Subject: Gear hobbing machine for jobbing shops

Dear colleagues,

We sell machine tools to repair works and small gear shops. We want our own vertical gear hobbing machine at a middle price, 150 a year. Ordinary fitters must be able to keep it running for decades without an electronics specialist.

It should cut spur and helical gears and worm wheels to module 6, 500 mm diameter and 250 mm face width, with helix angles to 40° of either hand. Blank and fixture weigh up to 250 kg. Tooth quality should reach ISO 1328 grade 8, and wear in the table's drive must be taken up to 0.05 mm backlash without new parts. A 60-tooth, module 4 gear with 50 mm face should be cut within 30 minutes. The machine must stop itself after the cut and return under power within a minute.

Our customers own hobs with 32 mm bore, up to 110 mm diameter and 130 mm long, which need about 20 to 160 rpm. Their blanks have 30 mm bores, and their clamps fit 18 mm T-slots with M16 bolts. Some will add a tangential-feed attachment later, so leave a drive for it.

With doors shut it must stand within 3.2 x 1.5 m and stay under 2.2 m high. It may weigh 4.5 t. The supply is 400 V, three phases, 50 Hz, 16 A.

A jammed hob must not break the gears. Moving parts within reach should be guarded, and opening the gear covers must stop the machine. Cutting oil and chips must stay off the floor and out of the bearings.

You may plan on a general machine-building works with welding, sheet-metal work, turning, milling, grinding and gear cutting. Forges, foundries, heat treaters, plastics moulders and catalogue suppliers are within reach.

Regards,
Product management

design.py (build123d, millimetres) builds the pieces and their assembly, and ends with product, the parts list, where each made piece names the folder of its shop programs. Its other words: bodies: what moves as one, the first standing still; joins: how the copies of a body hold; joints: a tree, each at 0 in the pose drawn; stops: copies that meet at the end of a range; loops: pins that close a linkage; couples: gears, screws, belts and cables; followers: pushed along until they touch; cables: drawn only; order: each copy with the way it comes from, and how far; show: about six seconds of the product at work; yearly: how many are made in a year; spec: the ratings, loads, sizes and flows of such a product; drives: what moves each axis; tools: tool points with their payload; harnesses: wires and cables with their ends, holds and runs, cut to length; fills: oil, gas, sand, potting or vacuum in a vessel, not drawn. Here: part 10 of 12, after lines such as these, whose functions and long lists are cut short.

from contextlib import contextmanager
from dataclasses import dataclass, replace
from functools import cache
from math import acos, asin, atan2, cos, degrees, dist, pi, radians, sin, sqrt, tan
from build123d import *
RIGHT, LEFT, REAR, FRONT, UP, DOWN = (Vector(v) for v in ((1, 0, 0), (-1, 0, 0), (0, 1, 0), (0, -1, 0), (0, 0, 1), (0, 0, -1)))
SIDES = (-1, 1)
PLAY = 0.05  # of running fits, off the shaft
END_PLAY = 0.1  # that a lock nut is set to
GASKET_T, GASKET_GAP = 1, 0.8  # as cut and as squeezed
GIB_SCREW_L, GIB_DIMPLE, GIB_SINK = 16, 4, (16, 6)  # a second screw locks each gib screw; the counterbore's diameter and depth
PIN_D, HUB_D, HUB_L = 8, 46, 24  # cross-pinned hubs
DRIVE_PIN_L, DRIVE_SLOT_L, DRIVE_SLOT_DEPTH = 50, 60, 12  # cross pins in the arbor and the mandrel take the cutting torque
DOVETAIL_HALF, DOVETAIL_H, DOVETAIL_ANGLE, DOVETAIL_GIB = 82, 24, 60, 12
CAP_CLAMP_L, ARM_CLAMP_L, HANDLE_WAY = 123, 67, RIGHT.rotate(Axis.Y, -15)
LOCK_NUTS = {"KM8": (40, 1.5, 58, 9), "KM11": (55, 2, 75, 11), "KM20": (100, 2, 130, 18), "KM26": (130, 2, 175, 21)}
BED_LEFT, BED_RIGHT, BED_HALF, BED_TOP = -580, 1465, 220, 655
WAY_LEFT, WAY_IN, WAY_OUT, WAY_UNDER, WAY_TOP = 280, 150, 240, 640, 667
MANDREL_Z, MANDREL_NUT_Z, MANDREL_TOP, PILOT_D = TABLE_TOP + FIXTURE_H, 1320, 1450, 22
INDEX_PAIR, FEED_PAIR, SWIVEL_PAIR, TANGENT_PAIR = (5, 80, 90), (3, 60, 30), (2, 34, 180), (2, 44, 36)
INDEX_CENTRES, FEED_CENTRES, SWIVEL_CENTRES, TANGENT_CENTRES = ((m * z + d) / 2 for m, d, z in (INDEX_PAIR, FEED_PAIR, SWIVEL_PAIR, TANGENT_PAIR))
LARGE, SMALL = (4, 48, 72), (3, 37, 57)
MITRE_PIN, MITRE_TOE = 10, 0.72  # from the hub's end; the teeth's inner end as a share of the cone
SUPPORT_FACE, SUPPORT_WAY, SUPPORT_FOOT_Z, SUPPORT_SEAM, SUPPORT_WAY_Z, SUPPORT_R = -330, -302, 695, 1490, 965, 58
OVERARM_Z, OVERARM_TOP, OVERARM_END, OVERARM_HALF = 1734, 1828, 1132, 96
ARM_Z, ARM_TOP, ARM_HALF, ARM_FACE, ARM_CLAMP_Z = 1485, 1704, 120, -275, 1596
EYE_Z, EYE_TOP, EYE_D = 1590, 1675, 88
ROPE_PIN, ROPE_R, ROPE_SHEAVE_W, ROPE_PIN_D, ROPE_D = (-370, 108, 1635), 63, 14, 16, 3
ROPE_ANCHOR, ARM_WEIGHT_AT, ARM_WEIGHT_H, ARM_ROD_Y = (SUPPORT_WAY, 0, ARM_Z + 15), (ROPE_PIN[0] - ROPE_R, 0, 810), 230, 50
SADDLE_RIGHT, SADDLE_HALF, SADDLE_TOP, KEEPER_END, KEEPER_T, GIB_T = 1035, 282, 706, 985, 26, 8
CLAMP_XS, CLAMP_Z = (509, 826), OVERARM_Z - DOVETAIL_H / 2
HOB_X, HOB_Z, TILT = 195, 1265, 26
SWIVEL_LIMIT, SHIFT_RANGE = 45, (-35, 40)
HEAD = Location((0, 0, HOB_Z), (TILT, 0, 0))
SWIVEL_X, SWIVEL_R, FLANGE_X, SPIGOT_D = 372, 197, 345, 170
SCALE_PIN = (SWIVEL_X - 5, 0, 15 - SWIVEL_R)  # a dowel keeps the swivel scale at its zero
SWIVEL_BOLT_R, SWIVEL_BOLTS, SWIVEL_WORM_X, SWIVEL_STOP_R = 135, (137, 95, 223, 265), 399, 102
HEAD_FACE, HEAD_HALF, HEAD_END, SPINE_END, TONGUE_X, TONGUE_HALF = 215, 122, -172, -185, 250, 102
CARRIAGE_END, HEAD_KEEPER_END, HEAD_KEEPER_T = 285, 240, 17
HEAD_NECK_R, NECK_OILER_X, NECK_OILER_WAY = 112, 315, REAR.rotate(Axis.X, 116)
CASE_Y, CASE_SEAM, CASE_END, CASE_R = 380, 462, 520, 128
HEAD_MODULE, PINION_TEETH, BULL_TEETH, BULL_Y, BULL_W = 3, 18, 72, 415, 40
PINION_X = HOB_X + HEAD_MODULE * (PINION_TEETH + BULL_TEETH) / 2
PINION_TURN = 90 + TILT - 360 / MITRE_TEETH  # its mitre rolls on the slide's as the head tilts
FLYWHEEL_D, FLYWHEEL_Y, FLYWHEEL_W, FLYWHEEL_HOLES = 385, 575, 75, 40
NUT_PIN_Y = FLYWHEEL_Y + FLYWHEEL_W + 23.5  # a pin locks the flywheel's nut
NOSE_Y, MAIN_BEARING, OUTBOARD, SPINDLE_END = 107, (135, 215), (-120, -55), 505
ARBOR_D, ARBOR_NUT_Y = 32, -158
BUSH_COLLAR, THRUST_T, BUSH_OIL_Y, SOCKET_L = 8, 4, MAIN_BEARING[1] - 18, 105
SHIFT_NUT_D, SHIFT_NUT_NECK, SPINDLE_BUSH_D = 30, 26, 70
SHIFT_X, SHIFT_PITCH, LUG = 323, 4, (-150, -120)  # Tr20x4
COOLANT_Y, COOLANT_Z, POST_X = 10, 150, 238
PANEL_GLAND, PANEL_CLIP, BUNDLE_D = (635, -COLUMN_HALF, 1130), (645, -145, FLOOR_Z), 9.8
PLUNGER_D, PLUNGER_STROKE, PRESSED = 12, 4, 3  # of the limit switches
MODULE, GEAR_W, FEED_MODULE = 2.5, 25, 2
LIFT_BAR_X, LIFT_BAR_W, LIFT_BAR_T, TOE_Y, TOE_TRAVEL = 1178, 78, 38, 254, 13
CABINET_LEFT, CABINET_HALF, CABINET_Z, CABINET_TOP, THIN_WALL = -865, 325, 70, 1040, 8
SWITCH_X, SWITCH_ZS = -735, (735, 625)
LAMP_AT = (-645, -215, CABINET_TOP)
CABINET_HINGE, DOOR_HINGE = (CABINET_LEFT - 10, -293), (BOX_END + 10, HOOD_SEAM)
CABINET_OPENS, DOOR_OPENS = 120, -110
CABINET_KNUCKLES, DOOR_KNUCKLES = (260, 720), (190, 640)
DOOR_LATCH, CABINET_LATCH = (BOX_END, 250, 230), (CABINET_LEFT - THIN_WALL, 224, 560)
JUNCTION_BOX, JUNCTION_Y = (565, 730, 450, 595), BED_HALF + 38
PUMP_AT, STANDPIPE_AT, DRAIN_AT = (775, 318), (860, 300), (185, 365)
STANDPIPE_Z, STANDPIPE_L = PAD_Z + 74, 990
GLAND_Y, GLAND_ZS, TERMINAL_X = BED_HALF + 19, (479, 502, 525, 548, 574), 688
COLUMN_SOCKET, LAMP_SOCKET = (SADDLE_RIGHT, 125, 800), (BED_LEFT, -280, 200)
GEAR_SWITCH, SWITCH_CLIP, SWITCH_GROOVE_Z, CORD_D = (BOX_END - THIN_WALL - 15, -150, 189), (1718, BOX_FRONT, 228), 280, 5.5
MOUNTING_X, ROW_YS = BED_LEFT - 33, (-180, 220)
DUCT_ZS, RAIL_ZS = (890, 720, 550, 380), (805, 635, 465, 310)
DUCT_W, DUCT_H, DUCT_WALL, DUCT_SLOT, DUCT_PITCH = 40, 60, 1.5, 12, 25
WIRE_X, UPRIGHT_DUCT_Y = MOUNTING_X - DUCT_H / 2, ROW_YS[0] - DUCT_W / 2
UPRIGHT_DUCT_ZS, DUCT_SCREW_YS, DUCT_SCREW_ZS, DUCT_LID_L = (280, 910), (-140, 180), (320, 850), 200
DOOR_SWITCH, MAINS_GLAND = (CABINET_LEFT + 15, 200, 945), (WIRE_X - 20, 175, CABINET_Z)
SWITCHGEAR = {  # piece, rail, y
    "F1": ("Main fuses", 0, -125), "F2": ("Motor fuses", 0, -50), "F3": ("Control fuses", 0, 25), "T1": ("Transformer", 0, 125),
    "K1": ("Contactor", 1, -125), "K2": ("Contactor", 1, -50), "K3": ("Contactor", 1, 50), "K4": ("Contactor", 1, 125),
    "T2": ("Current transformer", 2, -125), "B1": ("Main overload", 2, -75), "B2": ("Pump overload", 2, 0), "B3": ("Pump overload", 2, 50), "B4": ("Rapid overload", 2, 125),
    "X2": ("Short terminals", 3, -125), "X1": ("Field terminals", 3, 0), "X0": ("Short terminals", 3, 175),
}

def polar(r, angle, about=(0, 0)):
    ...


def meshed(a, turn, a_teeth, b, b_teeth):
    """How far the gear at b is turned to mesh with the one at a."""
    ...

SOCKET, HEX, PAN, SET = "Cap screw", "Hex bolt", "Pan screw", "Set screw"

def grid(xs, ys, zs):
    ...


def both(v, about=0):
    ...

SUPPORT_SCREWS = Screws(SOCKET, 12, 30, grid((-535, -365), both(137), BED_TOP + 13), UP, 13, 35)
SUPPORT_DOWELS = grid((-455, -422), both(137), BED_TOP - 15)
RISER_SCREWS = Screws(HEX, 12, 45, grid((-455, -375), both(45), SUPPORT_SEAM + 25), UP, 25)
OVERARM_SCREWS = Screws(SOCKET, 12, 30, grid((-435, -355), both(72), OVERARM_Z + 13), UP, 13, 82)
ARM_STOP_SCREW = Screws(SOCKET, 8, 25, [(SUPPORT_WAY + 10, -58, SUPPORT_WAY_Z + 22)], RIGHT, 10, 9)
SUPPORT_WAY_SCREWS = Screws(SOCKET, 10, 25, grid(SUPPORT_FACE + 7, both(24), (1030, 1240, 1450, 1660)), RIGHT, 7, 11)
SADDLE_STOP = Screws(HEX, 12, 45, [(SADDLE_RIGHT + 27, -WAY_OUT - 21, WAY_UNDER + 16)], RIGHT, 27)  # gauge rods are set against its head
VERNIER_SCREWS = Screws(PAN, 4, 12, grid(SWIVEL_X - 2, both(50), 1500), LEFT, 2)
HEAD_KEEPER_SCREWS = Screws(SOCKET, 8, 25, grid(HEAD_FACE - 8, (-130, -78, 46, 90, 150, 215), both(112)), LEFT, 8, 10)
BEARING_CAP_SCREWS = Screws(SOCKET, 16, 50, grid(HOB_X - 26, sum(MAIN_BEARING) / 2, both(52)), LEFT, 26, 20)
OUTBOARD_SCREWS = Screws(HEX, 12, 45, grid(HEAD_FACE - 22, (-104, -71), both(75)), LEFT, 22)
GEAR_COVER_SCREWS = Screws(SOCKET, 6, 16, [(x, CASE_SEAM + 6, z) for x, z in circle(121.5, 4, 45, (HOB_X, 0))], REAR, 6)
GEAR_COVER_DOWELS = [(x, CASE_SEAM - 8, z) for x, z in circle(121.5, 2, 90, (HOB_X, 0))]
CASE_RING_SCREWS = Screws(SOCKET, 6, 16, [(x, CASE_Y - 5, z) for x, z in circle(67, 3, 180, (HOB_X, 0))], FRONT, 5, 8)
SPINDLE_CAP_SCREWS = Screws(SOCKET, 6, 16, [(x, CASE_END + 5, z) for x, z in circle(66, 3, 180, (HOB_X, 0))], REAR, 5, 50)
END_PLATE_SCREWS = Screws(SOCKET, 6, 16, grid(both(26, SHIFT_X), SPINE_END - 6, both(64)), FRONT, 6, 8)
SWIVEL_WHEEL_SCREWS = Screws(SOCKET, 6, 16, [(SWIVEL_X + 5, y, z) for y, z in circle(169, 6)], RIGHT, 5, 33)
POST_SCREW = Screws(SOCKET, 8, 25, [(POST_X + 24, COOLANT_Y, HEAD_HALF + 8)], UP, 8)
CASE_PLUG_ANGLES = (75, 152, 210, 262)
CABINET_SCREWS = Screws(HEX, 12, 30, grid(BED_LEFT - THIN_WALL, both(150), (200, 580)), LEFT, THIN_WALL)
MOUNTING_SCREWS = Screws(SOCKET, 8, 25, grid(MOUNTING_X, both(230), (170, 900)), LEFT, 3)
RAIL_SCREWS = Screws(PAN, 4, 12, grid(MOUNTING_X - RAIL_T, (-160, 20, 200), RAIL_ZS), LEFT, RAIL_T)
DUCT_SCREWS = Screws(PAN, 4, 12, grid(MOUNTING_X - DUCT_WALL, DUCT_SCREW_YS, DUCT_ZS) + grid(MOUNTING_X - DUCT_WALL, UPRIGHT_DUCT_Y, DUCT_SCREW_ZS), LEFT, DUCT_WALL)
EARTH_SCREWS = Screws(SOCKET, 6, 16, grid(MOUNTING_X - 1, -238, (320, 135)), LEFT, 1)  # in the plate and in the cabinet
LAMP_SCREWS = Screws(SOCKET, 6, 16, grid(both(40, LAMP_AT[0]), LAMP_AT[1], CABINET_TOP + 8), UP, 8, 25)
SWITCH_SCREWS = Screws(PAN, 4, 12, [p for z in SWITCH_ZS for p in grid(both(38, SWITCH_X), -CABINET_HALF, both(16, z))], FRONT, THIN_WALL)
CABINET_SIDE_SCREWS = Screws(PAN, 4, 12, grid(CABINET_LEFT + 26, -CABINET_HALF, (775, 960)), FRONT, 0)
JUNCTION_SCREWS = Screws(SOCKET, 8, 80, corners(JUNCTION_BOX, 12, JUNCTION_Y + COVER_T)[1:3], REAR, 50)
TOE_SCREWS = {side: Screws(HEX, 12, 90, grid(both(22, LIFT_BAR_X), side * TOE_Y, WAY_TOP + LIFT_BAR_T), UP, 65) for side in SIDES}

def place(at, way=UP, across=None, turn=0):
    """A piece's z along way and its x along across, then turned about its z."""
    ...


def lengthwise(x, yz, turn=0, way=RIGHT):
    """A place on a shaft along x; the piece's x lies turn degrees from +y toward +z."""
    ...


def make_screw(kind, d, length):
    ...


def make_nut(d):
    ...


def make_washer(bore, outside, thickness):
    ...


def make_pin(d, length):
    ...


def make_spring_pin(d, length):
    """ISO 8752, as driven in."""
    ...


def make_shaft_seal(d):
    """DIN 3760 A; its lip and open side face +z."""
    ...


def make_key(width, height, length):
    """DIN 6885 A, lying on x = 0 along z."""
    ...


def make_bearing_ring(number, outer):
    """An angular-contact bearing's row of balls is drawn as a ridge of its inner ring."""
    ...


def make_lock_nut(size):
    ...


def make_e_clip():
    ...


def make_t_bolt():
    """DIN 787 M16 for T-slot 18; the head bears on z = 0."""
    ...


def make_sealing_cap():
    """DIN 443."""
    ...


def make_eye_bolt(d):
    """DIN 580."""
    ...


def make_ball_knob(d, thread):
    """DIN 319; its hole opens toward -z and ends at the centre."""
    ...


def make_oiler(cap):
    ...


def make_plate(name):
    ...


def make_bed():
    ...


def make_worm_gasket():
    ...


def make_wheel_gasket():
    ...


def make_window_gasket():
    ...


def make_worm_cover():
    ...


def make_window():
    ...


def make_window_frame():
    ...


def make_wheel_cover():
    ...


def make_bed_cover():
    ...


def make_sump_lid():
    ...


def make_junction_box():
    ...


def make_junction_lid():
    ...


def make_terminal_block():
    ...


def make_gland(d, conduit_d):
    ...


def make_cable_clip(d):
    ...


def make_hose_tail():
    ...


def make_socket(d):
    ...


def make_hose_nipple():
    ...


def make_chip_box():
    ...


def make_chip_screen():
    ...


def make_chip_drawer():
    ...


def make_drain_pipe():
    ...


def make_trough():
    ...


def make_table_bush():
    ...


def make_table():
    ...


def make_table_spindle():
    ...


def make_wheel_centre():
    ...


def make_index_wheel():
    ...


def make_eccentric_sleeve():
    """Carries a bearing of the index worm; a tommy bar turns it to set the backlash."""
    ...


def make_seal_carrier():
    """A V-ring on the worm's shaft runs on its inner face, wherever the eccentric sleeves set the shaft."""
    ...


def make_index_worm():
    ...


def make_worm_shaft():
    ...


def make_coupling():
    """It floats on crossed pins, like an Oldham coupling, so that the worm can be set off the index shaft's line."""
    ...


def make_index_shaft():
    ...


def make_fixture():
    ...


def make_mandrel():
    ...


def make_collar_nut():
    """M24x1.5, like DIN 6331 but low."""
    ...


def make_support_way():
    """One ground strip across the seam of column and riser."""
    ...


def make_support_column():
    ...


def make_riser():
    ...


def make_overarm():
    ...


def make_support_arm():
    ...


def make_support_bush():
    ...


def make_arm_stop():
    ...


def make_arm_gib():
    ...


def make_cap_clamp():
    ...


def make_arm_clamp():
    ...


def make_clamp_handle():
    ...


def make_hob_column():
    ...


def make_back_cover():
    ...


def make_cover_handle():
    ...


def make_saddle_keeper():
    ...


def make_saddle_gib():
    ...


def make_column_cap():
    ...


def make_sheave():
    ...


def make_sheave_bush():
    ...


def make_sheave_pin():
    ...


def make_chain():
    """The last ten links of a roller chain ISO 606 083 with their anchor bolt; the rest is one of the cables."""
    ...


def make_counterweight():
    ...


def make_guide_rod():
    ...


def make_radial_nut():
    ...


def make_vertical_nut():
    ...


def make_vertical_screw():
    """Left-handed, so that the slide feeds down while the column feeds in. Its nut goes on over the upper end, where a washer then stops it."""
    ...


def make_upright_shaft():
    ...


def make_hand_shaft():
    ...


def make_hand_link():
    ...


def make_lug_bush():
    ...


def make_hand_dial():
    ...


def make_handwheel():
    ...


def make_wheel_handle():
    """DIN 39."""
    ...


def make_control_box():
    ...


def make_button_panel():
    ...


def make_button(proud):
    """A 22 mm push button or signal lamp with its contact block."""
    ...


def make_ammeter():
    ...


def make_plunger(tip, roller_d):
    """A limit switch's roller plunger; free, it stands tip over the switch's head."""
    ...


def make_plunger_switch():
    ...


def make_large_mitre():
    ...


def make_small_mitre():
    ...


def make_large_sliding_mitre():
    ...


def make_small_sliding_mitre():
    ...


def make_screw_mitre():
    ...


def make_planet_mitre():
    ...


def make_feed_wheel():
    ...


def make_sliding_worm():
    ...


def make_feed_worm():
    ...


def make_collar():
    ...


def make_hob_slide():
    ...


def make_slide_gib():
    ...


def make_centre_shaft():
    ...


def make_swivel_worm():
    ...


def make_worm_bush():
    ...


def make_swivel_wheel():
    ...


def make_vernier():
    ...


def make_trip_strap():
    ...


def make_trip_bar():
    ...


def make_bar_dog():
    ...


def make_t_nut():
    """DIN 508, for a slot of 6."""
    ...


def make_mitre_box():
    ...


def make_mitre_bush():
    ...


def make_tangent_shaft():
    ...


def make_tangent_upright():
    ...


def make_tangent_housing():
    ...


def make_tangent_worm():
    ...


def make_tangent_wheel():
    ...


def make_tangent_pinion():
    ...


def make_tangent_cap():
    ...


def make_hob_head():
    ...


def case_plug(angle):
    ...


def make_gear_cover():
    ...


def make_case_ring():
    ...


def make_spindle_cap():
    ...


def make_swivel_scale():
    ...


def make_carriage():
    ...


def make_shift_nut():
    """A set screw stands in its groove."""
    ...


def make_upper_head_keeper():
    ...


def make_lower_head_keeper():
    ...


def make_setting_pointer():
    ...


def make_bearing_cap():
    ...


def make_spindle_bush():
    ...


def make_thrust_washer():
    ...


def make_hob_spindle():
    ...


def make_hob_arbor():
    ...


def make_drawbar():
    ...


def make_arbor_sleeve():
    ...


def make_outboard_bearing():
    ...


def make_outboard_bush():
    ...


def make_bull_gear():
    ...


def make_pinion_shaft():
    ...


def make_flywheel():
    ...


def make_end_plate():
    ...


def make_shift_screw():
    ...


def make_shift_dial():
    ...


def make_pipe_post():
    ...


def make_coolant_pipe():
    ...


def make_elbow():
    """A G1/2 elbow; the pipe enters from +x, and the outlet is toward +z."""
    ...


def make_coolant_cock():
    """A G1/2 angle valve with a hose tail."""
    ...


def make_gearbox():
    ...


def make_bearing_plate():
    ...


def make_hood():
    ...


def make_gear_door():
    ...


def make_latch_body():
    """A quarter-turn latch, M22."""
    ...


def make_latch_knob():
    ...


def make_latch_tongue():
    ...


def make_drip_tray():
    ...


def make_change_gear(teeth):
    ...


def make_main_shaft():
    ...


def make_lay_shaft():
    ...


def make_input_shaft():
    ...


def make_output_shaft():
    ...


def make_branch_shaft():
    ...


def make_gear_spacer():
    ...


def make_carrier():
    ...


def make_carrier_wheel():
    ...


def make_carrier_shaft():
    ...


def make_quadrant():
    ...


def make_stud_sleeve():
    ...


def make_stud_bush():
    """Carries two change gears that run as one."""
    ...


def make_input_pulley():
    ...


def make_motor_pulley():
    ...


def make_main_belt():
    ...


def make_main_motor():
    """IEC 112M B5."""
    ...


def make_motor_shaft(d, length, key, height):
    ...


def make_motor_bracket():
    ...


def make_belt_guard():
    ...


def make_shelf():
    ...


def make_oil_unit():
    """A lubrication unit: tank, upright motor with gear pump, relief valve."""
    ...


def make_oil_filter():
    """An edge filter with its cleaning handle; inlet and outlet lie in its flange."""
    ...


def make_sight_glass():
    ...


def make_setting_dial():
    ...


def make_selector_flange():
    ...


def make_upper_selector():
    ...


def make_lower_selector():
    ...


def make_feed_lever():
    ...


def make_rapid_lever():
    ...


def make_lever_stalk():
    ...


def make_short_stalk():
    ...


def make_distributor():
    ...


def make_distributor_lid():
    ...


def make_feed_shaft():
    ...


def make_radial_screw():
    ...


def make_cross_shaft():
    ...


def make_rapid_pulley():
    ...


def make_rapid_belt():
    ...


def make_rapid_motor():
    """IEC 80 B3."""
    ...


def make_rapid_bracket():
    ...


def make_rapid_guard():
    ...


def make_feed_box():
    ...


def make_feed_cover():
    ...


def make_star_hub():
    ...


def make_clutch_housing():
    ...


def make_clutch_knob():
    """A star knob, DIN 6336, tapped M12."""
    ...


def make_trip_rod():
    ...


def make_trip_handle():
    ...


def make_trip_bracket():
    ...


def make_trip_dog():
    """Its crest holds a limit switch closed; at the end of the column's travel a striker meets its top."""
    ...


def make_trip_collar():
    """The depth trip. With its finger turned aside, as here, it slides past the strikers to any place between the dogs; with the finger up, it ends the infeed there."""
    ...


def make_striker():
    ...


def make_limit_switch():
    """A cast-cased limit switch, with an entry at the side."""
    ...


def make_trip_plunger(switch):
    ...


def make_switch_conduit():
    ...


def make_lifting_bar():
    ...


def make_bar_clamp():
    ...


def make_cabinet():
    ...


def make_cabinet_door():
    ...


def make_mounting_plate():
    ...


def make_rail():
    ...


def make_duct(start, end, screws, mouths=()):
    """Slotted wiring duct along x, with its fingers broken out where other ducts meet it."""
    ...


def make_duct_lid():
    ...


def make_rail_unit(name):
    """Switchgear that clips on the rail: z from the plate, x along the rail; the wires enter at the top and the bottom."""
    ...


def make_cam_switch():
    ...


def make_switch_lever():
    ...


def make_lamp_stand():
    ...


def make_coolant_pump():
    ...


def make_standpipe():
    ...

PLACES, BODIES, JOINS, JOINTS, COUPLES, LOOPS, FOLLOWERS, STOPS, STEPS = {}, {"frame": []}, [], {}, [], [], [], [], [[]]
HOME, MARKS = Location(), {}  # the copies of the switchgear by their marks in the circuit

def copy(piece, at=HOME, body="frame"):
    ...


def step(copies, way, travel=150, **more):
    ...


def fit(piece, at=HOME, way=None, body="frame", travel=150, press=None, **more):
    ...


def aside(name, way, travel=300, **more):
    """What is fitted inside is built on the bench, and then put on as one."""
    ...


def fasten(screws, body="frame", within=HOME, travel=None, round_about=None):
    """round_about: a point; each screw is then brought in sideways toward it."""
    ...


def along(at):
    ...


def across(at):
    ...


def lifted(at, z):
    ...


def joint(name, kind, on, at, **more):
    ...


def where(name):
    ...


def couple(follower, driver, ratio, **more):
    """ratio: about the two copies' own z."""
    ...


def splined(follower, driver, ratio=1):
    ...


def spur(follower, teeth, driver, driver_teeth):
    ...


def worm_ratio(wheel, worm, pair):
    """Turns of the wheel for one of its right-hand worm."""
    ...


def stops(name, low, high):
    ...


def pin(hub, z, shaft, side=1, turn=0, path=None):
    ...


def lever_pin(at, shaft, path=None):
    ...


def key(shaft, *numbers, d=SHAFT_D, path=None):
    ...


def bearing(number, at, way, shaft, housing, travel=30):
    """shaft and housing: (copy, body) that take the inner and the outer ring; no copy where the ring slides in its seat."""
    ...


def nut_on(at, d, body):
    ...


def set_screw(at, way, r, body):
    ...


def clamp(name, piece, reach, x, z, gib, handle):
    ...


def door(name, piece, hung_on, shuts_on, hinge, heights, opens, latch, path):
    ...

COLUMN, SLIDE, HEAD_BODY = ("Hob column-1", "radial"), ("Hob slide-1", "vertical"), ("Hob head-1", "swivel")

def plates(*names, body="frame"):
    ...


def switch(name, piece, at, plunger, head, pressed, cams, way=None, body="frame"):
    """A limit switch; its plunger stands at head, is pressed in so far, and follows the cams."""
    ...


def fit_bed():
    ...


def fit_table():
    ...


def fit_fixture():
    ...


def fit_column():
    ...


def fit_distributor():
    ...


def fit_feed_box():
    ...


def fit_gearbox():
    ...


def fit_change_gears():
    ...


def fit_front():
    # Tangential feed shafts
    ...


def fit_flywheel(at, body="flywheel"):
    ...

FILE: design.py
def fit_head():
    spindle_turn = meshed((0, PINION_X), PINION_TURN, PINION_TEETH, (0, HOB_X), BULL_TEETH)
    hob, pinion, sleeve_at = (HEAD * place((x, 0, 0), REAR, UP, turn) for x, turn in ((HOB_X, spindle_turn), (PINION_X, PINION_TURN), (HOB_X, 0)))
    back, top = along(hob), along(HEAD)
    shift = HEAD * place((SHIFT_X, SPINE_END, 0), FRONT)
    joint("swivel", "hinge", "vertical", lengthwise(SWIVEL_X, (0, HOB_Z)), range=list(both(SWIVEL_LIMIT, -TILT)), holds_by=["Hob head-1", "Hob slide-1"])
    joint("hob shift", "slide", "swivel", hob, range=list(SHIFT_RANGE), holds_by=["Upper head keeper-1", "Carriage-1"])
    for name, on, at in (("hob", "hob shift", hob), ("bull gear", "swivel", hob), ("flywheel", "swivel", pinion), ("shift screw", "swivel", shift)):
        joint(name, "hinge", on, at)
    bull, shaft, cover = ("Bull gear-1", "bull gear"), ("Pinion shaft-1", "flywheel"), ("Gear cover-1", "swivel")
    with aside("hob head", LEFT):
        head = fit("Hob head", HEAD, body="swivel")
        fit("Swivel scale", HEAD * lengthwise(SWIVEL_X - 10, (0, 0)), RIGHT, "swivel", press=head)
        fit("Dowel 6x14", at := HEAD * place(SCALE_PIN, DOWN), along(at), "swivel", 30, head)
        stop = fit("Dowel 12x30", HEAD * lengthwise(SWIVEL_X - 18, (-SWIVEL_STOP_R, 0)), RIGHT, "swivel", press=head)
        fit("Swivel wheel", HEAD * lengthwise(SWIVEL_WORM_X, (0, 0)), RIGHT, "swivel")
        fasten(SWIVEL_WHEEL_SCREWS, "swivel", HEAD)
        # Pinion shaft, bull gear and flywheel
        bearing("6006", lifted(pinion, LARGE[2] + 4), back, shaft, HEAD_BODY, 420)
        bearing("7206", lifted(pinion, BULL_Y - 21), back, shaft, HEAD_BODY, 100)
        mitre = fit("Large mitre", pinion, [back * -45, RIGHT * 120], "flywheel")
        pin(mitre, LARGE[2] - MITRE_PIN, fit("Pinion shaft", pinion, back, "flywheel", 460))
        with aside("case ring", [back * -10, LEFT * 250]):
            flange = fit("Case ring", HEAD, body="swivel")
            fit("Shaft seal 70", lifted(hob, CASE_Y - 3), back, "swivel", 30, flange)
        fasten(CASE_RING_SCREWS, "swivel", HEAD)
        bearing("6014", lifted(hob, CASE_Y + 8), back, bull, HEAD_BODY, 100)
        fit("Bull gear", hob, back, "bull gear", 350)
        for at in GEAR_COVER_DOWELS:
            fit("Dowel 6x14", HEAD * place(at, REAR), back, "swivel", 30, head)
        with aside("gear cover", back):
            fit("Gear cover", HEAD, body="swivel")
            bearing("6014", lifted(hob, CASE_SEAM + 18), -back, bull, cover, 60)
            bearing("7206", lifted(pinion, CASE_SEAM + 22), -back, shaft, cover, 60)
        fasten(GEAR_COVER_SCREWS, "swivel", HEAD)
        fit("Shaft seal 70", lifted(hob, CASE_SEAM + 50) * Rot(180, 0, 0), back, "swivel", 30, cover[0])
        # Carriage, spindle and arbor
        with aside("carriage", -back, 720):
            fit("Carriage", HEAD, body="hob shift")
            fit("Shift nut", HEAD * place((SHIFT_X, LUG[0], 0), REAR), -back, "hob shift", 60, "Carriage-1")
            fit("Set screw M8x10", HEAD * place((SHIFT_X + SHIFT_NUT_NECK / 2 + 10, sum(LUG) / 2, 0), RIGHT), RIGHT, "hob shift", 20)
            fit("Spindle bush", sleeve_at, LEFT, "hob shift")
            fit("Bearing cap", HEAD, LEFT, "hob shift")
            fasten(BEARING_CAP_SCREWS, "hob shift", HEAD)
            fit("Oiler", HEAD * place((HOB_X - 45, MAIN_BEARING[1] - 18, 0), LEFT), LEFT, "hob shift")
            fit("Hob spindle", hob, -back, "hob", 720)
            fit("Thrust washer", at := lifted(hob, MAIN_BEARING[1] + BUSH_COLLAR), back, "hob", 320)
            for k in range(2):
                fit("Lock nut KM11", lifted(at, THRUST_T + k * LOCK_NUTS["KM11"][3]), back, "hob", 320)
            with aside("arbor", -back, 400):
                arbor, middle = fit("Hob arbor", hob, body="hob"), lifted(hob, NOSE_Y + DRIVE_SLOT_DEPTH / 2).position
                fit("Dowel 8x50", place(middle - across(hob) * DRIVE_PIN_L / 2, across(hob), along(hob)), across(hob), "hob", DRIVE_PIN_L, arbor)
            bracket = fit("Outboard bearing", HEAD, -back, "hob shift")
            fasten(OUTBOARD_SCREWS, "hob shift", HEAD)
            fit("Outboard bush", sleeve_at, -back, "hob shift", press=bracket)
            fit("Arbor sleeve", hob, -back, "hob")
            fit("Collar nut", lifted(hob, ARBOR_NUT_Y) * Rot(180, 0, 0), -back, "hob")
        fit("Drawbar", hob, back, "hob", 400)
        fit("Spindle cap", HEAD, back, "swivel")
        fasten(SPINDLE_CAP_SCREWS, "swivel", HEAD)
        for y in range(CASE_SEAM + 38, FLYWHEEL_Y, GEAR_W):
            fit("Gear spacer", lifted(pinion, y), back, "flywheel", 200)
        fit("Shaft seal 40", lifted(pinion, CASE_END) * Rot(180, 0, 0), back, "swivel", 200, cover[0])
        key(shaft[0])
        with aside("flywheel on its hub", back, 150):
            fit_flywheel(lifted(pinion, FLYWHEEL_Y))
        nut_on(lifted(pinion, FLYWHEEL_Y + FLYWHEEL_W), 20, "flywheel")
        lever_pin(lifted(pinion, NUT_PIN_Y), shaft[0])
        for piece in ("Upper head keeper", "Lower head keeper"):
            fit(piece, HEAD, LEFT, "swivel")
        fasten(HEAD_KEEPER_SCREWS, "swivel", HEAD)
        fit("Setting pointer", HEAD * place((HEAD_FACE - HEAD_KEEPER_T, -161, 104), LEFT, UP), LEFT, "swivel")
        screw = fit("Shift screw", shift, -back, "shift screw")
        fit("End plate", HEAD, -back, "swivel")
        fasten(END_PLATE_SCREWS, "swivel", HEAD)
        fit("Shift dial", shift, -back, "shift screw")
        lever_pin(lifted(shift, 35), screw)
        for angle in CASE_PLUG_ANGLES:
            at, way = case_plug(angle)
            fit("Case plug", seat := HEAD * place(at, way, REAR), along(seat), "swivel")
        fit("Eye bolt M10", HEAD * Pos(275, 235, HEAD_HALF + 4), top, "swivel")
        fit("Oil cup", HEAD * Pos(272, -148, HEAD_HALF + 4), top, "swivel")
        fit("Oiler", at := HEAD * place(RIGHT * NECK_OILER_X + NECK_OILER_WAY * HEAD_NECK_R, NECK_OILER_WAY), along(at), "swivel")
    for angle in SWIVEL_BOLTS:
        at = HEAD * lengthwise(FLANGE_X, polar(SWIVEL_BOLT_R, angle), way=LEFT)
        fit("Nut M16", at, [LEFT * 29, top * (100 if angle < 180 else -100)], "swivel")
    # Coolant nozzle
    fit("Pipe post", HEAD * Pos(POST_X + 24, COOLANT_Y, HEAD_HALF), top, "swivel")
    fasten(POST_SCREW, "swivel", HEAD)
    pipe = HEAD * lengthwise(194, (COOLANT_Y, COOLANT_Z))
    fit("Coolant cock", place(lifted(pipe, 104).position, UP), top, "swivel")
    fit("Coolant pipe", pipe, LEFT, "swivel")
    set_screw(lifted(pipe, POST_X - 194), top, 10.5, "swivel")
    fit("Elbow", place(lifted(pipe, -15).position, DOWN), LEFT, "swivel")
    # Swivel worm
    at = place((SWIVEL_WORM_X, 0, HOB_Z + SWIVEL_CENTRES), FRONT, DOWN)
    worm = copy("Swivel worm", at, joint("swivel worm", "hinge", "vertical", at))
    step([worm], FRONT, 280, lead=pi * SWIVEL_PAIR[0], at=list(at.position))
    fit("Worm bush", lifted(at, 160 + PLAY), FRONT, "vertical", press="Hob slide-1")
    fit("Vernier", way=UP, body="vertical", travel=60)
    fasten(VERNIER_SCREWS, "vertical")
    couple(worm, "Swivel wheel-1", 1 / worm_ratio("Swivel wheel-1", worm, SWIVEL_PAIR))
    splined(bull[0], "Hob spindle-1")
    spur(shaft[0], PINION_TEETH, bull[0], BULL_TEETH)
    couple("Large mitre-3", mitre, -1)
    COUPLES.append({"follows": "shift screw", "drive": "hob shift", "ratio": 360 / SHIFT_PITCH, "between": [screw, "Shift nut-1"]})
    stops("swivel", [stop, "Hob slide-1"], [stop, "Hob slide-1"])
    stops("hob shift", ["Carriage-1", "End plate-1"], ["Carriage-1", head])


def fit_support():
    for at in grid(ARM_WEIGHT_AT[0], both(ARM_ROD_Y), BED_TOP):
        fit("Guide rod", Pos(at), UP)
    fit("Arm weight", Pos(ARM_WEIGHT_AT), UP, "arm weight", 820)
    fit("Eye bolt M10", Pos(ARM_WEIGHT_AT) * Pos(0, 0, ARM_WEIGHT_H), UP, "arm weight", 40)
    fit("Support column", way=UP, travel=960)
    fasten(SUPPORT_SCREWS)
    for at in SUPPORT_DOWELS:
        fit("Dowel 12x60", Pos(at), UP, travel=70, press="Bed-1")
    fit("Riser", way=UP)
    fasten(RISER_SCREWS)
    for piece, screws in (("Support way", SUPPORT_WAY_SCREWS), ("Arm stop", ARM_STOP_SCREW)):
        fit(piece, way=FRONT, travel=250)
        fasten(screws)
    arm = joint("support arm", "slide", "frame", Pos(SUPPORT_WAY, 0, ARM_CLAMP_Z), range=[MANDREL_NUT_Z + 32 + 9 - EYE_Z, OVERARM_Z - DOVETAIL_H - ARM_TOP], after={"arm clamp": 60}, holds_by=["Arm gib-1", "Support way-1"])
    with aside("support arm", UP):
        fit("Support arm", body=arm)
        fit("Support bush", Pos(0, 0, EYE_Z), DOWN, arm, press="Support arm-1")
        fit("Cap screw M6x16", lifted(place(ROPE_ANCHOR, LEFT), ROPE_D), LEFT, arm)  # the rope's eye lies under its head
    joint("arm weight", "slide", "frame", Pos(ARM_WEIGHT_AT), range=[-v for v in JOINTS[arm]["range"][::-1]])
    COUPLES.append({"follows": "arm weight", "drive": arm, "ratio": -1, "cable": True})
    at = place((ROPE_PIN[0], 0, ROPE_PIN[2]), REAR, LEFT)
    fit("Rope sheave", at, [LEFT * 46, UP * 200])
    fit("Rope pin", at, REAR, travel=230, press="Riser-1")
    for side in SIDES:
        fit("E-clip", place(at.position + REAR * side * (ROPE_SHEAVE_W / 2 + END_PLAY), REAR * side, LEFT), [LEFT * 46, UP * 200])
    clamp("arm clamp", "Arm clamp", ARM_CLAMP_L, SUPPORT_WAY - DOVETAIL_H / 2, ARM_CLAMP_Z, fit("Arm gib", way=UP, body=arm, travel=300), LEFT.rotate(Axis.Y, -15))
    fit("Overarm", way=RIGHT, travel=1500)
    fasten(OVERARM_SCREWS)
    for name, x in zip(("left clamp", "right clamp"), CLAMP_XS):
        gib = fit("Arm gib", Location((x, 0, CLAMP_Z), (0, 90, 0)) * Pos(DOVETAIL_H / 2 - SUPPORT_WAY, 0, -ARM_CLAMP_Z), RIGHT, "radial", 800)
        clamp(name, "Cap clamp", CAP_CLAMP_L, x, CLAMP_Z, gib, DOWN)
    stops(arm, ["Support bush-1", "Mandrel-1"], ["Support arm-1", "Overarm-1"])

def fit_services():
    # The transport bar lies on the ways; with its toes drawn back it is lifted off before the column travels
    bar = joint("lifting bar", "slide", "frame", Pos(LIFT_BAR_X, 0, WAY_TOP), range=[0, 1300], after={"front toe": TOE_TRAVEL, "rear toe": TOE_TRAVEL}, loose=True)
    beam = fit("Lifting bar", way=UP, body=bar)
    for side, toe in zip(SIDES, ("front toe", "rear toe")):
        fit("Bar clamp", Location((LIFT_BAR_X, side * TOE_Y, WAY_UNDER), (0, 0, 90 - 90 * side)), [LEFT * 85, REAR * side * 16, UP * 300], toe)
        bolt = fasten(TOE_SCREWS[side], toe)[0]
        joint(toe, "slide", bar, place((LIFT_BAR_X, side * TOE_Y, WAY_UNDER), REAR * side), range=[0, TOE_TRAVEL], holds_by=[bolt, beam])
        stops(toe, [bolt, beam], [bolt, beam])
    fit("Eye bolt M30", Pos(LIFT_BAR_X, 0, WAY_TOP + LIFT_BAR_T + 36), UP, bar)
    with aside("stop screw", [RIGHT * 20, UP * 150]):
        fasten(SADDLE_STOP, "radial")
        fit("Nut M12", place((SADDLE_RIGHT, *SADDLE_STOP.seats[0][1:]), RIGHT), LEFT, "radial", 35)
    fit("Junction gasket", Pos(0, BED_HALF + GASKET_GAP / 2, 0), REAR)
    fit("Junction box", way=REAR)
    for z in GLAND_ZS:
        fit("Large gland" if z == GLAND_ZS[-1] else "Gland", place((JUNCTION_BOX[1], GLAND_Y, z), RIGHT), [RIGHT * 40, REAR * 300])
    fit("Standpipe", Pos(*STANDPIPE_AT, STANDPIPE_Z), UP, travel=30)
    fit("Hose tail", Pos(*STANDPIPE_AT, STANDPIPE_Z + STANDPIPE_L), UP)
    with aside("cabinet", LEFT):
        fit("Cabinet")
        fit("Lamp socket", place(LAMP_SOCKET, RIGHT), RIGHT)
        fit("Large gland", place(MAINS_GLAND, DOWN), DOWN)
        at = place(DOOR_SWITCH, LEFT)
        switch("door switch", "Plunger switch", at, "Switch plunger", lifted(at, 5), PRESSED, ["Cabinet door-1"], LEFT)
        plates("Rating plate", "Switch plate")
        cases = [fit("Cam switch", place((SWITCH_X, -CABINET_HALF, z), FRONT), [REAR * 100, LEFT * 250]) for z in SWITCH_ZS]
        fasten(SWITCH_SCREWS)
        fasten(CABINET_SIDE_SCREWS)
        for name, case, turn in zip(("main switch", "coolant switch"), cases, (120, -100)):
            handle = fit("Switch lever", where(case) * Rot(0, 0, turn), FRONT, name)
            joint(name, "hinge", "frame", where(case), range=[-60, 0], holds_by=[case, handle])
    fasten(CABINET_SCREWS)
    ducts = [("Duct", place((MOUNTING_X, 0, z), LEFT, REAR)) for z in DUCT_ZS] + [("Upright duct", place((MOUNTING_X, UPRIGHT_DUCT_Y, 0), LEFT, UP))]
    with aside("mounting plate", LEFT):
        fit("Mounting plate")
        for z in RAIL_ZS:
            fit("Rail", Pos(MOUNTING_X, 0, z), LEFT)
        fasten(RAIL_SCREWS)
        troughs = [fit(piece, at, LEFT) for piece, at in ducts]
        fasten(DUCT_SCREWS, travel=DUCT_H + 10)
        for mark, (piece, rail, y) in SWITCHGEAR.items():
            MARKS[mark] = fit(piece, place((MOUNTING_X, y, RAIL_ZS[rail]), LEFT, FRONT), LEFT)
            JOINS.append([MARKS[mark], f"Rail-{rail + 1}", "snap"])
    fasten(MOUNTING_SCREWS)
    MARKS["E1"], MARKS["E2"] = fasten(EARTH_SCREWS, travel=300)
    for (piece, at), trough in zip(ducts, troughs):
        start, stop = ROW_YS if piece == "Duct" else UPRIGHT_DUCT_ZS
        for x in range(stop - DUCT_LID_L, start - 1, -DUCT_LID_L):
            JOINS.append([fit("Duct lid", at * Pos(x, 0), LEFT), trough, "clamp"])
    fit("Lamp stand", Pos(LAMP_AT), UP)
    fasten(LAMP_SCREWS)
    JOINS.append([fit("Door seal", way=LEFT), "Cabinet-1", "glue"])
    door("cabinet door", "Cabinet door", "Cabinet-1", "Cabinet-1", CABINET_HINGE, CABINET_KNUCKLES, CABINET_OPENS, place(CABINET_LATCH, LEFT, REAR), [UP * 6, FRONT * 12, LEFT * 200])
    fit("Junction gasket", Pos(0, JUNCTION_Y - GASKET_GAP / 2, 0), REAR)
    fit("Junction lid", way=REAR)
    fasten(JUNCTION_SCREWS)


for fit_module in (fit_bed, fit_table, fit_column, fit_distributor, fit_feed_box, fit_gearbox, fit_change_gears, fit_front, fit_head, fit_fixture, fit_support, fit_services):
    fit_module()


def placed(name, piece):
    return [at * piece for at in PLACES[name]]


if __name__ == "__main__":
    assembly = Compound(children=[
        *placed("Bed", make_bed()),  # Bed
        *placed("Wheel cover", make_wheel_cover()),  # Wheel cover
        *placed("Cap screw M6x16", make_screw(SOCKET, 6, 16)),  # Cap screw M6x16
        *placed("Bed cover", make_bed_cover()),  # Bed cover
        *placed("Terminal block", make_terminal_block()),  # Terminal block
        *placed("Pan screw M4x12", make_screw(PAN, 4, 12)),  # Pan screw M4x12
        *placed("Sump lid", make_sump_lid()),  # Sump lid
        *placed("Coolant pump", make_coolant_pump()),  # Coolant pump
        *placed("Cap screw M8x25", make_screw(SOCKET, 8, 25)),  # Cap screw M8x25
        *placed("Chip box", make_chip_box()),  # Chip box
        *placed("Chip screen", make_chip_screen()),  # Chip screen
        *placed("Drain pipe", make_drain_pipe()),  # Drain pipe
        *placed("Chip drawer", make_chip_drawer()),  # Chip drawer
        *placed("Limit switch", make_limit_switch()),  # Limit switch
        *placed("Switch conduit", make_switch_conduit()),  # Switch conduit
        *placed("Table bush", make_table_bush()),  # Table bush
        *placed("Trough", make_trough()),  # Trough
        *placed("Lock nut KM26", make_lock_nut("KM26")),  # Lock nut KM26
        *placed("Wheel centre", make_wheel_centre()),  # Wheel centre
        *placed("Index wheel", make_index_wheel()),  # Index wheel
        *placed("Table spindle", make_table_spindle()),  # Table spindle
        *placed("Key 28x16x70", make_key(28, 16, 70)),  # Key 28x16x70
        *placed("Table", make_table()),  # Table
        *placed("Cap screw M12x30", make_screw(SOCKET, 12, 30)),  # Cap screw M12x30
        *placed("Lock nut KM20", make_lock_nut("KM20")),  # Lock nut KM20
        *placed("Index worm", make_index_worm()),  # Index worm
        *placed("Worm shaft", make_worm_shaft()),  # Worm shaft
        *placed("Cross pin", make_spring_pin(PIN_D, 45)),  # Cross pin
        *placed("Worm cover", make_worm_cover()),  # Worm cover
        *placed("Window", make_window()),  # Window
        *placed("Window frame", make_window_frame()),  # Window frame
        *placed("Hob column", make_hob_column()),  # Hob column
        *placed("Bearing 6006 inner", make_bearing_ring("6006", False)),  # Bearing 6006 inner
        *placed("Bearing 6006 outer", make_bearing_ring("6006", True)),  # Bearing 6006 outer
        *placed("Bearing 6008 inner", make_bearing_ring("6008", False)),  # Bearing 6008 inner
        *placed("Bearing 6008 outer", make_bearing_ring("6008", True)),  # Bearing 6008 outer
        *placed("Large sliding mitre", make_large_sliding_mitre()),  # Large sliding mitre
        *placed("Lock nut KM8", make_lock_nut("KM8")),  # Lock nut KM8
        *placed("Large mitre", make_large_mitre()),  # Large mitre
        *placed("Feed wheel", make_feed_wheel()),  # Feed wheel
        *placed("Radial nut", make_radial_nut()),  # Radial nut
        *placed("Hob slide", make_hob_slide()),  # Hob slide
        *placed("Centre shaft", make_centre_shaft()),  # Centre shaft
        *placed("Vertical nut", make_vertical_nut()),  # Vertical nut
        *placed("T-bolt", make_t_bolt()),  # T-bolt
        *placed("Slide gib", make_slide_gib()),  # Slide gib
        *placed("Set screw M10x16", make_screw(SET, 10, GIB_SCREW_L)),  # Set screw M10x16
        *placed("Cap screw M10x25", make_screw(SOCKET, 10, 25)),  # Cap screw M10x25
        *placed("Upright shaft", make_upright_shaft()),  # Upright shaft
        *placed("Bearing 51106 outer", make_washer(32, 47, 5.5)),  # Bearing 51106 outer
        *placed("Bearing 51106 inner", make_washer(30, 47, 5.5)),  # Bearing 51106 inner
        *placed("Vertical screw", make_vertical_screw()),  # Vertical screw
        *placed("Collar", make_collar()),  # Collar
        *placed("Sliding worm", make_sliding_worm()),  # Sliding worm
        *placed("Screw mitre", make_screw_mitre()),  # Screw mitre
        *placed("Small mitre", make_small_mitre()),  # Small mitre
        *placed("Hand link", make_hand_link()),  # Hand link
        *placed("Hand shaft", make_hand_shaft()),  # Hand shaft
        *placed("Hand dial", make_hand_dial()),  # Hand dial
        *placed("Set screw M8x10", make_screw(SET, 8, 10)),  # Set screw M8x10
        *placed("Handwheel", make_handwheel()),  # Handwheel
        *placed("Wheel handle", make_wheel_handle()),  # Wheel handle
        *placed("Guide rod", make_guide_rod()),  # Guide rod
        *placed("Counterweight", make_counterweight()),  # Counterweight
        *placed("Chain", make_chain()),  # Chain
        *placed("Oiler", make_oiler(10)),  # Oiler
        *placed("Column cap", make_column_cap()),  # Column cap
        *placed("Sheave", make_sheave()),  # Sheave
        *placed("Sheave pin", make_sheave_pin()),  # Sheave pin
        *placed("Back cover", make_back_cover()),  # Back cover
        *placed("Cover handle", make_cover_handle()),  # Cover handle
        *placed("Column socket", make_socket(25)),  # Column socket
        *placed("Type plate", make_plate("Type plate")),  # Type plate
        *placed("Pan screw M3x8", make_screw(PAN, 3, 8)),  # Pan screw M3x8
        *placed("Number plate", make_plate("Number plate")),  # Number plate
        *placed("Feed plate", make_plate("Feed plate")),  # Feed plate
        *placed("Saddle gib", make_saddle_gib()),  # Saddle gib
        *placed("Saddle keeper", make_saddle_keeper()),  # Saddle keeper
        *placed("Hex bolt M12x45", make_screw(HEX, 12, 45)),  # Hex bolt M12x45
        *placed("Distributor", make_distributor()),  # Distributor
        *placed("Radial screw", make_radial_screw()),  # Radial screw
        *placed("Feed shaft", make_feed_shaft()),  # Feed shaft
        *placed("Feed worm", make_feed_worm()),  # Feed worm
        *placed("Cross shaft", make_cross_shaft()),  # Cross shaft
        *placed("Distributor lid", make_distributor_lid()),  # Distributor lid
        *placed("Dowel 6x14", make_pin(6, 14)),  # Dowel 6x14
        *placed("Rapid lever", make_rapid_lever()),  # Rapid lever
        *placed("E-clip", make_e_clip()),  # E-clip
        *placed("Short stalk", make_short_stalk()),  # Short stalk
        *placed("Ball knob 25", make_ball_knob(25, 8)),  # Ball knob 25
        *placed("Rapid bracket", make_rapid_bracket()),  # Rapid bracket
        *placed("Hex bolt M12x30", make_screw(HEX, 12, 30)),  # Hex bolt M12x30
        *placed("Rapid guard", make_rapid_guard()),  # Rapid guard
        *placed("Rapid motor", make_rapid_motor()),  # Rapid motor
        *placed("Rapid motor shaft", make_motor_shaft(19, 40, 6, 2.5)),  # Rapid motor shaft
        *placed("Rapid pulley", make_rapid_pulley()),  # Rapid pulley
        *placed("Nut M8", make_nut(8)),  # Nut M8
        *placed("Hex bolt M8x30", make_screw(HEX, 8, 30)),  # Hex bolt M8x30
        *placed("Rapid belt", make_rapid_belt()),  # Rapid belt
        *placed("Feed box", make_feed_box()),  # Feed box
        *placed("Star hub", make_star_hub()),  # Star hub
        *placed("Coupling", make_coupling()),  # Coupling
        *placed("Index shaft", make_index_shaft()),  # Index shaft
        *placed("Gearbox", make_gearbox()),  # Gearbox
        *placed("Speed plate", make_plate("Speed plate")),  # Speed plate
        *placed("Lever plate", make_plate("Lever plate")),  # Lever plate
        *placed("Setting dial", make_setting_dial()),  # Setting dial
        *placed("Hose nipple", make_hose_nipple()),  # Hose nipple
        *placed("Feed lever", make_feed_lever()),  # Feed lever
        *placed("Selector flange", make_selector_flange()),  # Selector flange
        *placed("Lower selector", make_lower_selector()),  # Lower selector
        *placed("Lever stalk", make_lever_stalk()),  # Lever stalk
        *placed("Ball knob 36", make_ball_knob(36, 10)),  # Ball knob 36
        *placed("Upper selector", make_upper_selector()),  # Upper selector
        *placed("Cap screw M16x50", make_screw(SOCKET, 16, 50)),  # Cap screw M16x50
        *placed("Main shaft", make_main_shaft()),  # Main shaft
        *placed("Carrier", make_carrier()),  # Carrier
        *placed("Carrier wheel", make_carrier_wheel()),  # Carrier wheel
        *placed("Planet mitre", make_planet_mitre()),  # Planet mitre
        *placed("Planet pin", make_pin(16, 100)),  # Planet pin
        *placed("Branch shaft", make_branch_shaft()),  # Branch shaft
        *placed("Output shaft", make_output_shaft()),  # Output shaft
        *placed("Carrier shaft", make_carrier_shaft()),  # Carrier shaft
        *placed("Lay shaft", make_lay_shaft()),  # Lay shaft
        *placed("Input shaft", make_input_shaft()),  # Input shaft
        *placed("Bearing plate", make_bearing_plate()),  # Bearing plate
        *placed("Quadrant", make_quadrant()),  # Quadrant
        *placed("Stud sleeve", make_stud_sleeve()),  # Stud sleeve
        *placed("Gear spacer", make_gear_spacer()),  # Gear spacer
        *placed("Key 8x7x22", make_key(8, 7, 22)),  # Key 8x7x22
        *placed("Change gear 36", make_change_gear(36)),  # Change gear 36
        *placed("Washer M20", make_washer(21, 37, 3)),  # Washer M20
        *placed("Nut M20", make_nut(20)),  # Nut M20
        *placed("Stud bush", make_stud_bush()),  # Stud bush
        *placed("Change gear 72", make_change_gear(72)),  # Change gear 72
        *placed("Change gear 48", make_change_gear(48)),  # Change gear 48
        *placed("Nut M16", make_nut(16)),  # Nut M16
        *placed("Input pulley", make_input_pulley()),  # Input pulley
        *placed("Motor bracket", make_motor_bracket()),  # Motor bracket
        *placed("Main motor", make_main_motor()),  # Main motor
        *placed("Main motor shaft", make_motor_shaft(28, 60, 8, 3)),  # Main motor shaft
        *placed("Motor pulley", make_motor_pulley()),  # Motor pulley
        *placed("Main belt", make_main_belt()),  # Main belt
        *placed("Belt guard", make_belt_guard()),  # Belt guard
        *placed("Hood", make_hood()),  # Hood
        *placed("Drip tray", make_drip_tray()),  # Drip tray
        *placed("Shelf", make_shelf()),  # Shelf
        *placed("Oil unit", make_oil_unit()),  # Oil unit
        *placed("Oil filter", make_oil_filter()),  # Oil filter
        *placed("Sight glass", make_sight_glass()),  # Sight glass
        *placed("Gear door", make_gear_door()),  # Gear door
        *placed("Latch body", make_latch_body()),  # Latch body
        *placed("Latch knob", make_latch_knob()),  # Latch knob
        *placed("Latch tongue", make_latch_tongue()),  # Latch tongue
        *placed("Tangent shaft", make_tangent_shaft()),  # Tangent shaft
        *placed("Clutch housing", make_clutch_housing()),  # Clutch housing
        *placed("Clutch knob", make_clutch_knob()),  # Clutch knob
        *placed("Mitre box", make_mitre_box()),  # Mitre box
        *placed("Tangent upright", make_tangent_upright()),  # Tangent upright
        *placed("Small sliding mitre", make_small_sliding_mitre()),  # Small sliding mitre
        *placed("Mitre bush", make_mitre_bush()),  # Mitre bush
        *placed("Tangent housing", make_tangent_housing()),  # Tangent housing
        *placed("Tangent wheel", make_tangent_wheel()),  # Tangent wheel
        *placed("Tangent worm", make_tangent_worm()),  # Tangent worm
        *placed("Tangent cap", make_tangent_cap()),  # Tangent cap
        *placed("Key 6x6x16", make_key(6, 6, 16)),  # Key 6x6x16
        *placed("Tangent pinion", make_tangent_pinion()),  # Tangent pinion
        *placed("Feed cover", make_feed_cover()),  # Feed cover
        *placed("Control box", make_control_box()),  # Control box
        *placed("Button panel", make_button_panel()),  # Button panel
        *placed("Signal lamp", make_button(19)),  # Signal lamp
        *placed("Button nut", make_washer(22, 27, 5)),  # Button nut
        *placed("Stop button", make_button(22)),  # Stop button
        *placed("Push button", make_button(10)),  # Push button
        *placed("Ammeter", make_ammeter()),  # Ammeter
        *placed("Plunger switch", make_plunger_switch()),  # Plunger switch
        *placed("Trip strap", make_trip_strap()),  # Trip strap
        *placed("Trip bar", make_trip_bar()),  # Trip bar
        *placed("Bar dog", make_bar_dog()),  # Bar dog
        *placed("Trip rod", make_trip_rod()),  # Trip rod
        *placed("Trip collar", make_trip_collar()),  # Trip collar
        *placed("Trip dog", make_trip_dog()),  # Trip dog
        *placed("Trip bracket", make_trip_bracket()),  # Trip bracket
        *placed("Trip handle", make_trip_handle()),  # Trip handle
        *placed("Hob head", make_hob_head()),  # Hob head
        *placed("Swivel scale", make_swivel_scale()),  # Swivel scale
        *placed("Dowel 12x30", make_pin(12, 30)),  # Dowel 12x30
        *placed("Swivel wheel", make_swivel_wheel()),  # Swivel wheel
        *placed("Pinion shaft", make_pinion_shaft()),  # Pinion shaft
        *placed("Case ring", make_case_ring()),  # Case ring
        *placed("Bearing 6014 inner", make_bearing_ring("6014", False)),  # Bearing 6014 inner
        *placed("Bearing 6014 outer", make_bearing_ring("6014", True)),  # Bearing 6014 outer
        *placed("Bull gear", make_bull_gear()),  # Bull gear
        *placed("Gear cover", make_gear_cover()),  # Gear cover
        *placed("Carriage", make_carriage()),  # Carriage
        *placed("Spindle bush", make_spindle_bush()),  # Spindle bush
        *placed("Bearing cap", make_bearing_cap()),  # Bearing cap
        *placed("Hob spindle", make_hob_spindle()),  # Hob spindle
        *placed("Lock nut KM11", make_lock_nut("KM11")),  # Lock nut KM11
        *placed("Hob arbor", make_hob_arbor()),  # Hob arbor
        *placed("Outboard bearing", make_outboard_bearing()),  # Outboard bearing
        *placed("Outboard bush", make_outboard_bush()),  # Outboard bush
        *placed("Arbor sleeve", make_arbor_sleeve()),  # Arbor sleeve
        *placed("Collar nut", make_collar_nut()),  # Collar nut
        *placed("Drawbar", make_drawbar()),  # Drawbar
        *placed("Spindle cap", make_spindle_cap()),  # Spindle cap
        *placed("Flywheel", make_flywheel()),  # Flywheel
        *placed("Upper head keeper", make_upper_head_keeper()),  # Upper head keeper
        *placed("Lower head keeper", make_lower_head_keeper()),  # Lower head keeper
        *placed("Setting pointer", make_setting_pointer()),  # Setting pointer
        *placed("Shift screw", make_shift_screw()),  # Shift screw
        *placed("End plate", make_end_plate()),  # End plate
        *placed("Shift dial", make_shift_dial()),  # Shift dial
        *placed("Case plug", make_screw(SET, 12, 12)),  # Case plug
        *placed("Eye bolt M10", make_eye_bolt(10)),  # Eye bolt M10
        *placed("Oil cup", make_oiler(44)),  # Oil cup
        *placed("Pipe post", make_pipe_post()),  # Pipe post
        *placed("Coolant cock", make_coolant_cock()),  # Coolant cock
        *placed("Coolant pipe", make_coolant_pipe()),  # Coolant pipe
        *placed("Elbow", make_elbow()),  # Elbow
        *placed("Swivel worm", make_swivel_worm()),  # Swivel worm
        *placed("Worm bush", make_worm_bush()),  # Worm bush
        *placed("Vernier", make_vernier()),  # Vernier
        *placed("Fixture", make_fixture()),  # Fixture
        *placed("Mandrel", make_mandrel()),  # Mandrel
        *placed("Washer M16", make_washer(17, 30, 3)),  # Washer M16
        *placed("Support column", make_support_column()),  # Support column
        *placed("Riser", make_riser()),  # Riser
        *placed("Support way", make_support_way()),  # Support way
        *placed("Arm stop", make_arm_stop()),  # Arm stop
        *placed("Support arm", make_support_arm()),  # Support arm
        *placed("Support bush", make_support_bush()),  # Support bush
        *placed("Arm gib", make_arm_gib()),  # Arm gib
        *placed("Arm clamp", make_arm_clamp()),  # Arm clamp
        *placed("Clamp handle", make_clamp_handle()),  # Clamp handle
        *placed("Overarm", make_overarm()),  # Overarm
        *placed("Cap clamp", make_cap_clamp()),  # Cap clamp
        *placed("Lifting bar", make_lifting_bar()),  # Lifting bar
        *placed("Bar clamp", make_bar_clamp()),  # Bar clamp
        *placed("Hex bolt M12x90", make_screw(HEX, 12, 90)),  # Hex bolt M12x90
        *placed("Eye bolt M30", make_eye_bolt(30)),  # Eye bolt M30
        *placed("Junction box", make_junction_box()),  # Junction box
        *placed("Gland", make_gland(20, 14)),  # Gland
        *placed("Large gland", make_gland(25, 21.8)),  # Large gland
        *placed("Standpipe", make_standpipe()),  # Standpipe
        *placed("Hose tail", make_hose_tail()),  # Hose tail
        *placed("Cabinet", make_cabinet()),  # Cabinet
        *placed("Lamp socket", make_socket(16)),  # Lamp socket
        *placed("Long plunger", make_trip_plunger(0)),  # Long plunger
        *placed("Short plunger", make_trip_plunger(1)),  # Short plunger
        *placed("Switch plunger", make_plunger(13, 11)),  # Switch plunger
        *placed("Small gland", make_gland(16, BUNDLE_D)),  # Small gland
        *placed("Cable clip", make_cable_clip(BUNDLE_D)),  # Cable clip
        *placed("Cord clip", make_cable_clip(CORD_D)),  # Cord clip
        *placed("Striker", make_striker()),  # Striker
        *placed("T-nut", make_t_nut()),  # T-nut
        *placed("Cap screw M8x80", make_screw(SOCKET, 8, 80)),  # Cap screw M8x80
        *placed("Cap screw M5x16", make_screw(SOCKET, 5, 16)),  # Cap screw M5x16
        *placed("Small pin", make_spring_pin(4, 20)),  # Small pin
        *placed("Rail", make_rail()),  # Rail
        *placed("Duct", make_duct(*ROW_YS, DUCT_SCREW_YS)),  # Duct
        *placed("Duct lid", make_duct_lid()),  # Duct lid
        *placed("Upright duct", make_duct(*UPRIGHT_DUCT_ZS, DUCT_SCREW_ZS, DUCT_ZS)),  # Upright duct
        *placed("Main fuses", make_rail_unit("Main fuses")),  # Main fuses
        *placed("Motor fuses", make_rail_unit("Motor fuses")),  # Motor fuses
        *placed("Control fuses", make_rail_unit("Control fuses")),  # Control fuses
        *placed("Transformer", make_rail_unit("Transformer")),  # Transformer
        *placed("Contactor", make_rail_unit("Contactor")),  # Contactor
        *placed("Current transformer", make_rail_unit("Current transformer")),  # Current transformer
        *placed("Main overload", make_rail_unit("Main overload")),  # Main overload
        *placed("Pump overload", make_rail_unit("Pump overload")),  # Pump overload
        *placed("Rapid overload", make_rail_unit("Rapid overload")),  # Rapid overload
        *placed("Short terminals", make_rail_unit("Short terminals")),  # Short terminals
        *placed("Field terminals", make_rail_unit("Field terminals")),  # Field terminals
        *placed("Rating plate", make_plate("Rating plate")),  # Rating plate
        *placed("Cam switch", make_cam_switch()),  # Cam switch
        *placed("Switch lever", make_switch_lever()),  # Switch lever
        *placed("Mounting plate", make_mounting_plate()),  # Mounting plate
        *placed("Lamp stand", make_lamp_stand()),  # Lamp stand
        *placed("Cabinet door", make_cabinet_door()),  # Cabinet door
        *placed("Junction lid", make_junction_lid()),  # Junction lid
        *placed("Wheel gasket", make_wheel_gasket()),  # Wheel gasket
        *placed("Worm gasket", make_worm_gasket()),  # Worm gasket
        *placed("Window gasket", make_window_gasket()),  # Window gasket
        *placed("Eccentric sleeve", make_eccentric_sleeve()),  # Eccentric sleeve
        *placed("Seal carrier", make_seal_carrier()),  # Seal carrier
        *placed("Lug bush", make_lug_bush()),  # Lug bush
        *placed("Sheave bush", make_sheave_bush()),  # Sheave bush
        *placed("Shift nut", make_shift_nut()),  # Shift nut
        *placed("Thrust washer", make_thrust_washer()),  # Thrust washer
        *placed("Shaft seal 30", make_shaft_seal(30)),  # Shaft seal 30
        *placed("Shaft seal 40", make_shaft_seal(40)),  # Shaft seal 40
        *placed("Shaft seal 70", make_shaft_seal(70)),  # Shaft seal 70
        *placed("Sealing cap 55", make_sealing_cap()),  # Sealing cap 55
